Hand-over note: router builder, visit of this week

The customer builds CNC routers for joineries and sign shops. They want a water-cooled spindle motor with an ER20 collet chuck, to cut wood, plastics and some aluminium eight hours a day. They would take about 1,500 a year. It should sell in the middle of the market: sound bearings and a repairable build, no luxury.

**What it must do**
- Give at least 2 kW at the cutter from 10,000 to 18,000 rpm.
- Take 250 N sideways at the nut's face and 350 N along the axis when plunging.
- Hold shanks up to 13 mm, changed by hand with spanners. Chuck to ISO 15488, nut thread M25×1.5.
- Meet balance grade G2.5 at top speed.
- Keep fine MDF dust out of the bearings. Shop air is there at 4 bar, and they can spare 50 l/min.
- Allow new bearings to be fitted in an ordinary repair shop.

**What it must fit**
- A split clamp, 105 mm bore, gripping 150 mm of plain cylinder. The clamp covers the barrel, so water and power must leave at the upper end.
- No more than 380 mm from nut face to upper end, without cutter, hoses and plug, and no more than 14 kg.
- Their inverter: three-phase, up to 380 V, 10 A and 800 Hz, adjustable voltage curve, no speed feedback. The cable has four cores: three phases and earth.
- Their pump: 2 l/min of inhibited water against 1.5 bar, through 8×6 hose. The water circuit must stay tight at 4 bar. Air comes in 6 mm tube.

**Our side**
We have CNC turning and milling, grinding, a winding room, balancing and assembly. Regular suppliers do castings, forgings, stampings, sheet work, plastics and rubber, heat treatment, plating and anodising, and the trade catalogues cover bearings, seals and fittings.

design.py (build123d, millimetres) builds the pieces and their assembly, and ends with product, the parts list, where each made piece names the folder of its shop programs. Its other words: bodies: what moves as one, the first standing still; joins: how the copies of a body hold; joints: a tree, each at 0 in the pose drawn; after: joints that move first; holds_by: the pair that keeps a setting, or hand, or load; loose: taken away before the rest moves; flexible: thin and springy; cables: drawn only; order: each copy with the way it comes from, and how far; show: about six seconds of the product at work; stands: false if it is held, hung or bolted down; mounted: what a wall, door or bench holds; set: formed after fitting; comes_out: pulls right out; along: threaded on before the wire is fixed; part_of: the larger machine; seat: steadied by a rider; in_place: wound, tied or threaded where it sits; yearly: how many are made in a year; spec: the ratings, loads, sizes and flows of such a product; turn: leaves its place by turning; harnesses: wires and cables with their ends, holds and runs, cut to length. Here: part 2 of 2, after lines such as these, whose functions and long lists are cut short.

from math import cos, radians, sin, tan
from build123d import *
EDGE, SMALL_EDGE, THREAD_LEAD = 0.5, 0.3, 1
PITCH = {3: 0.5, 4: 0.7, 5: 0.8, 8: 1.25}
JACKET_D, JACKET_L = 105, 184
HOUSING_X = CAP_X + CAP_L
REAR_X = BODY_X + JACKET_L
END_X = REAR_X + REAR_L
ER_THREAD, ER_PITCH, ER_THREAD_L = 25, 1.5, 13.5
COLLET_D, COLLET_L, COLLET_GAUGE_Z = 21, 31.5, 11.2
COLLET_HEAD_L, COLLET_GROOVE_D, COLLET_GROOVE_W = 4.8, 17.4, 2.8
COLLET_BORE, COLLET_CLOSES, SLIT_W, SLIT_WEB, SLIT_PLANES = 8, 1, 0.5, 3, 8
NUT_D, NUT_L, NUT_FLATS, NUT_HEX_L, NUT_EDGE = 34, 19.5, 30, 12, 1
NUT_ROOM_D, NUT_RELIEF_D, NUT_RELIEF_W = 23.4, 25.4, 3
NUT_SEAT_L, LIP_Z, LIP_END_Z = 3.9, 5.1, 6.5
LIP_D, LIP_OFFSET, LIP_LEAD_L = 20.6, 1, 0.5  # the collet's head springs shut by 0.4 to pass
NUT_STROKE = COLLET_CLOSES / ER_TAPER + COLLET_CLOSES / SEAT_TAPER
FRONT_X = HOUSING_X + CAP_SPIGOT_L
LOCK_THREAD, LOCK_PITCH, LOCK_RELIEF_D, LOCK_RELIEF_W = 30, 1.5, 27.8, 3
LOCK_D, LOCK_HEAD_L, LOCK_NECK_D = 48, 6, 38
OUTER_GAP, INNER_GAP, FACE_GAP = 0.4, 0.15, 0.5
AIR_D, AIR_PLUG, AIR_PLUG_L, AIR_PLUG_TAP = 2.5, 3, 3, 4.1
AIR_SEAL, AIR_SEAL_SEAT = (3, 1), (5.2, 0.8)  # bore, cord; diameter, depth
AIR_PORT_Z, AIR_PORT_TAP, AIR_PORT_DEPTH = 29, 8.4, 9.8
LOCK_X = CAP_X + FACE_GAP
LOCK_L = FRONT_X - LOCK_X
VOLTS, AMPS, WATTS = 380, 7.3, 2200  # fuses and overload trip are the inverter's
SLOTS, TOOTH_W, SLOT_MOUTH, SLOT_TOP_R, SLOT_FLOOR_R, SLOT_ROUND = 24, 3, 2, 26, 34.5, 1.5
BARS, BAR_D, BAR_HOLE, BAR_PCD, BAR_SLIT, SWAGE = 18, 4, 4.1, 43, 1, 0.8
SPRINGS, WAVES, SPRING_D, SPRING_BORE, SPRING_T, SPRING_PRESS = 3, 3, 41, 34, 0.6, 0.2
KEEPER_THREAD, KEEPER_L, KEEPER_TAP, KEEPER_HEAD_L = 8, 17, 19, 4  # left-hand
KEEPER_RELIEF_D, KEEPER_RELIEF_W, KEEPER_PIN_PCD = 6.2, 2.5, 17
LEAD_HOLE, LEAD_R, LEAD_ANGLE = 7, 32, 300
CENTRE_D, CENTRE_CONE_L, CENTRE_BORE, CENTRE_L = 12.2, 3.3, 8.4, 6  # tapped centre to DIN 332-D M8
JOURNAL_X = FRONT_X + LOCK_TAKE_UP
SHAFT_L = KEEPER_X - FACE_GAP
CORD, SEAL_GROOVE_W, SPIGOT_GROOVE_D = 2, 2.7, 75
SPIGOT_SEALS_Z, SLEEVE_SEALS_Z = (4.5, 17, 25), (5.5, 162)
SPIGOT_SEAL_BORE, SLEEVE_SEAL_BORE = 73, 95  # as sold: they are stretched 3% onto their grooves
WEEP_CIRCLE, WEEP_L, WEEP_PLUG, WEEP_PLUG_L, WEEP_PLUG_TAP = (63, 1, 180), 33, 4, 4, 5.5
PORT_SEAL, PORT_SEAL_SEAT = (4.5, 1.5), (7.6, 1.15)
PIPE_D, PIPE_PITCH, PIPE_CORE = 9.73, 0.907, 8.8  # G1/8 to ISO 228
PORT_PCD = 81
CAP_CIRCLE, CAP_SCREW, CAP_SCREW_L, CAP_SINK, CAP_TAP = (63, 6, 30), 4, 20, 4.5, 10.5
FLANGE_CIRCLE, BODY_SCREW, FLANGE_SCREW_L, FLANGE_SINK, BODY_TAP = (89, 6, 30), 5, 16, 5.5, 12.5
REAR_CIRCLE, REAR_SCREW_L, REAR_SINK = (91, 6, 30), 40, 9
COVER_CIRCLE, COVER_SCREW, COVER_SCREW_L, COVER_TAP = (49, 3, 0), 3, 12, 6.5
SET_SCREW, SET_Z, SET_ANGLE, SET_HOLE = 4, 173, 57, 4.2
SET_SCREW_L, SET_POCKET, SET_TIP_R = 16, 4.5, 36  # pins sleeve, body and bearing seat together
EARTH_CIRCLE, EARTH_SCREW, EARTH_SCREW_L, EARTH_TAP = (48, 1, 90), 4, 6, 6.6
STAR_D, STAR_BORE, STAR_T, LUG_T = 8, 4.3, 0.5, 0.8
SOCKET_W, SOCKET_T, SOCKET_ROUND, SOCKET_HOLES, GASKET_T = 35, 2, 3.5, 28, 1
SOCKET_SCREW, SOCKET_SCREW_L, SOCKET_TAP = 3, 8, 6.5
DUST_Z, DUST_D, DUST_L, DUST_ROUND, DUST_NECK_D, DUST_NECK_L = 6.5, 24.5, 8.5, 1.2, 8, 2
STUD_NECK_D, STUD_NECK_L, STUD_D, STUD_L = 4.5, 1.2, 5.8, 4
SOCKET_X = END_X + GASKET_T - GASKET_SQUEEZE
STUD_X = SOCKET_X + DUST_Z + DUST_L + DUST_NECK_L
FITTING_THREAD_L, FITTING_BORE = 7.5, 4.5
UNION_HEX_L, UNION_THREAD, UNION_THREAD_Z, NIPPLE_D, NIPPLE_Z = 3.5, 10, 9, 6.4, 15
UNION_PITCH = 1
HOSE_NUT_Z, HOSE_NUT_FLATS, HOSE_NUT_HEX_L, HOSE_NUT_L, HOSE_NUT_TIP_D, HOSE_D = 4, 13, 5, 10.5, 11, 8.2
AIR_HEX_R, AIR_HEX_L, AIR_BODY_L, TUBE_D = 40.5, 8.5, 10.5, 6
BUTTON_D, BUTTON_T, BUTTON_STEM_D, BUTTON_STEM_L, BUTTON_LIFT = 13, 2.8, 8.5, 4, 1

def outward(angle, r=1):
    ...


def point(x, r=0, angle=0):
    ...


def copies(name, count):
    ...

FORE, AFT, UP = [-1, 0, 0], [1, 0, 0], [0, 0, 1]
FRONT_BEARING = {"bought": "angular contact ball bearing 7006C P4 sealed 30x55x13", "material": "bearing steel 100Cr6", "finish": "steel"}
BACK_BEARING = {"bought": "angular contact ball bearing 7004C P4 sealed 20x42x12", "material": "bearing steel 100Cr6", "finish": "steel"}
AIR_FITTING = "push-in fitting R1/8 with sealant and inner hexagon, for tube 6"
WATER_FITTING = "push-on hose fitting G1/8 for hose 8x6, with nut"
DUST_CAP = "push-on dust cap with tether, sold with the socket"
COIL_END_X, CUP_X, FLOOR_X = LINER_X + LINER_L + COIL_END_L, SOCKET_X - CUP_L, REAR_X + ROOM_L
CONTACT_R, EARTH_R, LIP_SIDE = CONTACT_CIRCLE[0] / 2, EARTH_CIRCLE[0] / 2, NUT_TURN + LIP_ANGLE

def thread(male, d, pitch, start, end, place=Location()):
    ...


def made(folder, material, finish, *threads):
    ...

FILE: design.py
def put(names, way, travel):
    return {"put": [names] if isinstance(names, str) else names, "from": way, "travel": travel}


product = {
    "name": "Water-cooled ER20 router spindle, 2.2 kW",
    "yearly": 1500,
    "part_of": "CNC router", "stands": False, "mounted": ["Sleeve-1"],
    "pieces": {
        "Body": made("body", "aluminium 6061-T6", "aluminium"),
        "Sleeve": made("sleeve", "stainless steel 304", "stainless steel"),
        "Front housing": made("front_housing", "stainless steel 304", "stainless steel"),
        "Nose cap": made("nose_cap", "steel C45", "nickel"),
        "Rear cap": made("rear_cap", "steel C45", "nickel"),
        "Bearing seat": made("bearing_seat", "steel C45", "nickel"),
        "Bearing cover": made("bearing_cover", "aluminium 6061-T6", "aluminium"),
        "Shaft": made("shaft", "nitriding steel 31CrMoV9", "steel", thread(True, ER_THREAD, ER_PITCH, 0, ER_THREAD_L),
                      thread(True, LOCK_THREAD, LOCK_PITCH, LOCK_X, JOURNAL_X - LOCK_RELIEF_W),
                      thread(False, KEEPER_THREAD, PITCH[KEEPER_THREAD], SHAFT_L - CENTRE_L, SHAFT_L - KEEPER_TAP)),  # left-hand
        "Collet": {"bought": f"ER20 spring collet to ISO 15488, for shank {COLLET_BORE}", "material": "spring steel", "finish": "steel"},
        "Collet nut": made("collet_nut", "alloy steel 42CrMo4", "blackened steel",
                           thread(False, ER_THREAD, ER_PITCH, NUT_L, LIP_END_Z + NUT_RELIEF_W)),
        "Locknut": made("locknut", "aluminium 7075-T6", "aluminium", thread(False, LOCK_THREAD, LOCK_PITCH, 0, LOCK_L)),
        "Retaining screw": made("retaining_screw", "steel C45", "blackened steel",
                                thread(True, KEEPER_THREAD, PITCH[KEEPER_THREAD], -KEEPER_RELIEF_W, -KEEPER_L)),  # left-hand
        "Inner spacer": made("inner_spacer", "bearing steel 100Cr6", "steel"),
        "Outer spacer": made("outer_spacer", "bearing steel 100Cr6", "steel"),
        "Thrust washer": made("thrust_washer", "spring steel", "steel"),
        "Rotor core": made("rotor_core", "electrical steel M270-35A", "steel"),
        "Rotor bar": {**made("rotor_bar", "copper OFHC", "copper"), "set": True},
        "End ring": made("end_ring", "copper OFHC", "copper"),
        "Balance ring": made("balance_ring", "brass C360", "brass"),
        "Stator core": made("stator_core", "electrical steel M270-35A", "steel"),
        "Slot liner": made("slot_liner", "polyester film", "white plastic"),
        "Slot wedge": made("slot_wedge", "polyester film", "white plastic"),
        "Winding": made("winding", "copper winding", "copper"),
        "Gasket": made("gasket", "rubber NBR", "black rubber"),
        "Front bearing inner": FRONT_BEARING, "Front bearing outer": FRONT_BEARING,
        "Rear bearing inner": BACK_BEARING, "Rear bearing outer": BACK_BEARING,
        "Wave spring": {"bought": "bearing preload wave spring washer 34x41x0.6, free height 2.9, 130 N at 1.8",
                        "material": "spring steel", "finish": "blackened steel", "flexible": True},
        "Sleeve O-ring": {"bought": f"ORING {SLEEVE_SEAL_BORE}x{CORD}", "material": "rubber FKM"},
        "Housing O-ring": {"bought": f"ORING {SPIGOT_SEAL_BORE}x{CORD}", "material": "rubber NBR"},
        "Port O-ring": {"bought": "ORING {}x{}".format(*PORT_SEAL), "material": "rubber NBR"},
        "Air O-ring": {"bought": "ORING {}x{}".format(*AIR_SEAL), "material": "rubber NBR"},
        "Flange screw": {"bought": f"ISO4762 M{BODY_SCREW}x{FLANGE_SCREW_L}"},
        "Nose screw": {"bought": f"ISO4762 M{CAP_SCREW}x{CAP_SCREW_L}"},
        "Rear screw": {"bought": f"ISO4762 M{BODY_SCREW}x{REAR_SCREW_L}"},
        "Cover screw": {"bought": f"ISO7045 M{COVER_SCREW}x{COVER_SCREW_L}"},
        "Socket screw": {"bought": f"ISO7045 M{SOCKET_SCREW}x{SOCKET_SCREW_L}"},
        "Earth screw": {"bought": f"ISO7045 M{EARTH_SCREW}x{EARTH_SCREW_L}"},
        "Star washer": {"bought": "toothed lock washer DIN 6797 A4.3", "material": "spring steel", "finish": "zinc steel"},
        "Set screw": {"bought": f"ISO4026 M{SET_SCREW}x{SET_SCREW_L}", "finish": "stainless steel"},
        "Air plug": {"bought": f"ISO4026 M{AIR_PLUG}x{AIR_PLUG_L}", "finish": "stainless steel"},
        "Weep plug": {"bought": f"ISO4026 M{WEEP_PLUG}x{WEEP_PLUG_L}", "finish": "stainless steel"},
        "Air fitting": {"bought": AIR_FITTING, "material": "brass", "finish": "brass",
                        "threads": [thread(True, PIPE_D, PIPE_PITCH, 0, -FITTING_THREAD_L)]},
        "Release ring": {"bought": AIR_FITTING, "material": "acetal (POM)", "finish": "#3f6fc4 plastic"},
        "Water fitting": {"bought": WATER_FITTING, "material": "brass", "finish": "nickel",
                          "threads": [thread(True, PIPE_D, PIPE_PITCH, 0, -FITTING_THREAD_L),
                                      thread(True, UNION_THREAD, UNION_PITCH, UNION_HEX_L, UNION_THREAD_Z)]},
        "Hose nut": {"bought": WATER_FITTING, "material": "brass", "finish": "nickel",
                     "threads": [thread(False, UNION_THREAD, UNION_PITCH, 0, HOSE_NUT_HEX_L + THREAD_LEAD)]},
        "Socket": {"bought": "circular socket with square flange, 3 pins and earth, 500 V 25 A", "material": "zinc", "finish": "chrome", "grams": 30},
        "Dust cap": {"bought": DUST_CAP, "material": "rubber", "finish": "black rubber"},
        "Tether stud": {"bought": DUST_CAP, "material": "brass", "finish": "nickel"},
    },
    "bodies": {
        "frame": ["Body-1"],
        "rotor": ["Shaft-1", "Rotor core-1", *copies("Rotor bar", BARS), *copies("End ring", 2), *copies("Balance ring", 2),
                  "Locknut-1", "Inner spacer-1", *copies("Front bearing inner", 2), *copies("Rear bearing inner", 2), "Retaining screw-1"],
        "chuck": ["Collet nut-1", "Collet-1"],  # the collet follows the nut along the axis but doesn't turn with it
        "hose nut 1": ["Hose nut-1"], "hose nut 2": ["Hose nut-2"], "release ring": ["Release ring-1"],
        "dust cap": ["Dust cap-1", "Tether stud-1"],
    },
    "joins": [
        # all but the bearings are shrunk together warm, not pressed
        ["Body-1", "Sleeve-1", "press"], ["Stator core-1", "Body-1", "press"], ["Bearing seat-1", "Body-1", "press"],
        *[["Shaft-1", name, "press"] for name in ["Rotor core-1"] + copies("Balance ring", 2)],
        *[["Shaft-1", name, "press"] for name in copies("Front bearing inner", 2) + copies("Rear bearing inner", 2)],
        *[[name, end, "braze"] for name in copies("Rotor bar", BARS) for end in copies("End ring", 2)],
        *[[name, "Rotor core-1", "crimp"] for name in copies("Rotor bar", BARS)],  # swaged after brazing
        *[[name, other, "glue"] for name in copies("Slot liner", SLOTS) + copies("Slot wedge", SLOTS)
          for other in ("Stator core-1", "Winding-1")],  # varnish
        ["Locknut-1", "Shaft-1", "glue"], ["Retaining screw-1", "Shaft-1", "glue"], ["Set screw-1", "Body-1", "glue"],
        *[[name, "Bearing seat-1", "glue"] for name in copies("Cover screw", COVER_CIRCLE[1])],
        *[[name, "Rear cap-1", "glue"] for name in copies("Socket screw", 4)],  # thread locker
        ["Air plug-1", "Nose cap-1", "glue"], ["Weep plug-1", "Front housing-1", "glue"],  # thread sealant
        *[[name, "Rear cap-1", "glue"] for name in copies("Water fitting", 2)],  # thread sealant
        ["Collet-1", "Collet nut-1", "snap"],
    ],
    "joints": [
        {"name": "spindle", "type": "hinge", "on": "frame", "moves": "rotor", "at": point(FRONT_X), "axis": FORE},
        # at 0 the collet meets its cone; below, its fingers bend shut on the tool, though it is drawn rigid
        {"name": "nut", "type": "screw", "on": "rotor", "moves": "chuck", "at": point(0), "axis": FORE, "pitch": ER_PITCH,
         "range": [-360 * NUT_STROKE / ER_PITCH, 360 * (NUT_L - COLLET_GAUGE_Z) / ER_PITCH], "comes_out": True},
        *[{"name": f"hose {i}", "type": "screw", "on": "frame", "moves": f"hose nut {i}", "at": point(END_X, PORT_PCD / 2, angle), "axis": AFT,
           "pitch": UNION_PITCH, "range": [360 * (z - HOSE_NUT_Z) / UNION_PITCH for z in (UNION_HEX_L, UNION_THREAD_Z)], "comes_out": True}
          for i, angle in ((1, 0), (2, 180))],
        {"name": "release", "type": "slide", "on": "frame", "moves": "release ring", "at": point(HOUSING_X + AIR_PORT_Z, AIR_HEX_R + AIR_BODY_L),
         "axis": UP, "range": [-BUTTON_LIFT, 0], "holds_by": ["Release ring-1", "Air fitting-1"]},  # sprung out by the grab ring
        {"name": "uncap", "type": "slide", "on": "frame", "moves": "dust cap", "at": point(SOCKET_X + DUST_Z), "axis": AFT,
         "range": [0, DUST_L], "loose": True, "holds_by": ["Dust cap-1", "Socket-1"]},
    ],
    "order": [
        {"group": "cage", "steps": [{"put": ["Rotor core-1"]}, put(copies("Rotor bar", BARS), AFT, 110),
                                    put("End ring-1", FORE, 15), put("End ring-2", AFT, 15)]},
        {"group": "cartridge", "steps": [
            {"put": ["Shaft-1"]}, put("Balance ring-1", AFT, 160), put("@cage", AFT, 160), put("Balance ring-2", AFT, 60),
            put(["Front bearing inner-2", "Front bearing outer-2"], FORE, 100), put(["Inner spacer-1", "Outer spacer-1"], FORE, 90),
            put(["Front bearing inner-1", "Front bearing outer-1"], FORE, 70), put("Front housing-1", AFT, 240),
            put("Air O-ring-1", FORE, 10), put("Nose cap-1", FORE, 60), put(copies("Nose screw", CAP_CIRCLE[1]), FORE, 30),
            put("Air plug-1", UP, 10), put("Weep plug-1", AFT, 10), put("Locknut-1", FORE, 60),
            put(copies("Housing O-ring", len(SPIGOT_SEALS_Z)), AFT, 190)]},
        {"group": "stator", "steps": [  # the inserter draws wedges and coils in at one stroke, and the coils' ends are formed after
            {"put": ["Stator core-1"]}, put(copies("Slot liner", SLOTS), AFT, 100), put(copies("Slot wedge", SLOTS), AFT, 100),
            {"put": ["Winding-1"], "in_place": "wound"}]},
        {"group": "cap", "steps": [{"put": ["Rear cap-1"]}, put("Star washer-1", FORE, 30), put("Earth screw-1", FORE, 35),
                                   put(["Port O-ring-3", "Port O-ring-4"], FORE, 10)]},
        {"group": "chuck", "steps": [  # the collet is hooked under the lip at a slant, and swung upright until it clicks
            {"put": ["Collet nut-1"]},
            {"put": ["Collet-1"], "path": [outward(LIP_SIDE, -LIP_OFFSET), [COLLET_L, 0, 0]],
             "turn": {"at": point(COLLET_HEAD_L - COLLET_GAUGE_Z, COLLET_D / 2, LIP_SIDE), "axis": outward(LIP_SIDE + 90), "angle": 10}}]},
        {"put": ["Body-1"]}, put("Sleeve O-ring-1", AFT, 180), put("Sleeve O-ring-2", AFT, 30), put("Sleeve-1", AFT, 190),
        put("@stator", AFT, 170), put(["Port O-ring-1", "Port O-ring-2"], AFT, 15), put("Bearing seat-1", AFT, 40),
        put("Set screw-1", outward(SET_ANGLE), 20),  # the jacket is now ground true to the spigot's and the seat's bores
        put("@cartridge", FORE, 195), put(copies("Flange screw", FLANGE_CIRCLE[1]), FORE, 30),
        *[put(name, AFT, 40) for name in copies("Wave spring", SPRINGS)], put("Thrust washer-1", AFT, 40),
        *[put([f"Rear bearing inner-{i}", f"Rear bearing outer-{i}"], AFT, 35) for i in (1, 2)],  # drawn on by the tail's thread
        put("Retaining screw-1", AFT, 25), put("Bearing cover-1", AFT, 15), put(copies("Cover screw", COVER_CIRCLE[1]), AFT, 20),
        put("@cap", AFT, 45), put(copies("Rear screw", REAR_CIRCLE[1]), AFT, 50),
        put("Gasket-1", AFT, 10), put("Socket-1", AFT, 20), put(copies("Socket screw", 4), AFT, 20),
        *[put([f"Water fitting-{i}", f"Hose nut-{i}"], AFT, 20) for i in (1, 2)],
        put(["Air fitting-1", "Release ring-1"], UP, 25), put(["Dust cap-1", "Tether stud-1"], AFT, 15), put("@chuck", FORE, 30),
    ],
    "harnesses": [  # all four wires are drawn out through the cap, and soldered and shrink-sleeved before the socket is screwed down
        {"name": "Earth jumper", "after": "Earth screw-1",
         "ends": {"pin": {"on": "Socket-1", "by": "solder", "at": point(CUP_X, CONTACT_R, 90), "out": FORE},
                  "lug": {"on": "Earth screw-1", "by": "ring M4", "at": point(FLOOR_X - STAR_T, EARTH_R, EARTH_CIRCLE[2]),
                          "out": [0, 0.6, 0.8], "row": FORE}},
         "runs": [["pin", 80, point(FLOOR_X - 7, 12, 20), point(FLOOR_X - 4, 24, -10), point(FLOOR_X - 3, 27, 25), "lug"]],
         "wires": [["PE", "pin.1", "lug.1", "1 mm2 green-yellow PTFE"]]},
        # these come with the winding, are threaded through the seat as it goes in, and are bedded there in silicone
        {"name": "Phase leads", "after": "Cover screw-3",
         "ends": {"coil": {"on": "Winding-1", "by": "lead", "at": point(COIL_END_X, LEAD_R, LEAD_ANGLE), "out": AFT},
                  "socket": {"on": "Socket-1", "by": "solder", "at": point(CUP_X), "out": FORE,
                             "pins": {str(i + 1): point(CUP_X, CONTACT_R, 180 + 90 * i) for i in range(3)}}},
         "holds": {"seat": {"by": "glue", "on": "Bearing seat-1", "at": point(REAR_X, LEAD_R, LEAD_ANGLE), "along": AFT}},
         "runs": [{"via": ["coil", 27, "seat", 100, point(FLOOR_X - 6, 26, 250), point(FLOOR_X - 6, 22, 190), "socket"],
                   "cover": "yellow sleeve"}],
         "wires": [[net, f"coil.{i + 1}", f"socket.{i + 1}", f"1 mm2 {colour} PTFE 600 V", AMPS]
                   for i, (net, colour) in enumerate(zip("UVW", ("brown", "black", "grey")))]},
    ],
    "cables": [{"d": 0.8, "finish": "white plastic", "through": [  # the dust cap's tether
        ["frame", point(SOCKET_X + SOCKET_T + EDGE, 17, 130), [0.2, -0.3, 1]], ["frame", point(SOCKET_X + DUST_Z, 13.2, 72), [0.5, 0.3, 1]],
        ["frame", point(SOCKET_X + DUST_Z + 4, 13, 0), [0.3, 1, 0]], ["frame", point(STUD_X - 2, 13, -70), [0.6, 0, -1]],
        ["dust cap", point(STUD_X + STUD_NECK_L / 2, STUD_NECK_D / 2, -90), [0, -1, 0]]]}],
    "show": [{"move": {"nut": 1080}, "seconds": 1.5}, {"move": {"nut": 0}, "seconds": 1.5},
             {"move": {"spindle": 1800}, "seconds": 3, "steady": True}],
    "spec": {
        "volts": VOLTS, "watts": WATTS, "size": [344, JACKET_D, None], "grams": 12000,  # to the nearest kilogram
        "mates": [["Shaft-1", "ER20 chuck"], ["Collet-1", "ER20 collet"], ["Collet nut-1", "ER20 nut"], ["Air fitting-1", "push-in 6"],
                  *[["Rear cap-1", "G1/8 port", point(END_X, PORT_PCD / 2, angle), AFT] for angle in (0, 180)]],
        "loads": [{"on": "Collet-1", "newtons": 300, "way": [0, 1, 0], "at": point(-COLLET_GAUGE_Z)},
                  {"on": "Collet-1", "newtons": 400, "way": AFT, "at": point(-COLLET_GAUGE_Z)},
                  {"joint": "spindle", "newton_metres": 2.3}, {"joint": "nut", "newton_metres": 80}, {"in": "Sleeve-1", "bar": 5}],
        "flows": [{"of": "water", "bar": 5, "in": point(END_X + NIPPLE_Z - 1, PORT_PCD / 2), "out": point(END_X + NIPPLE_Z - 1, PORT_PCD / 2, 180)},
                  {"of": "air", "bar": 4, "in": point(HOUSING_X + AIR_PORT_Z, AIR_HEX_R + AIR_HEX_L),
                   "out": point(LOCK_X + 1, (LOCK_D + OUTER_GAP) / 2, 180)}],
    },
}
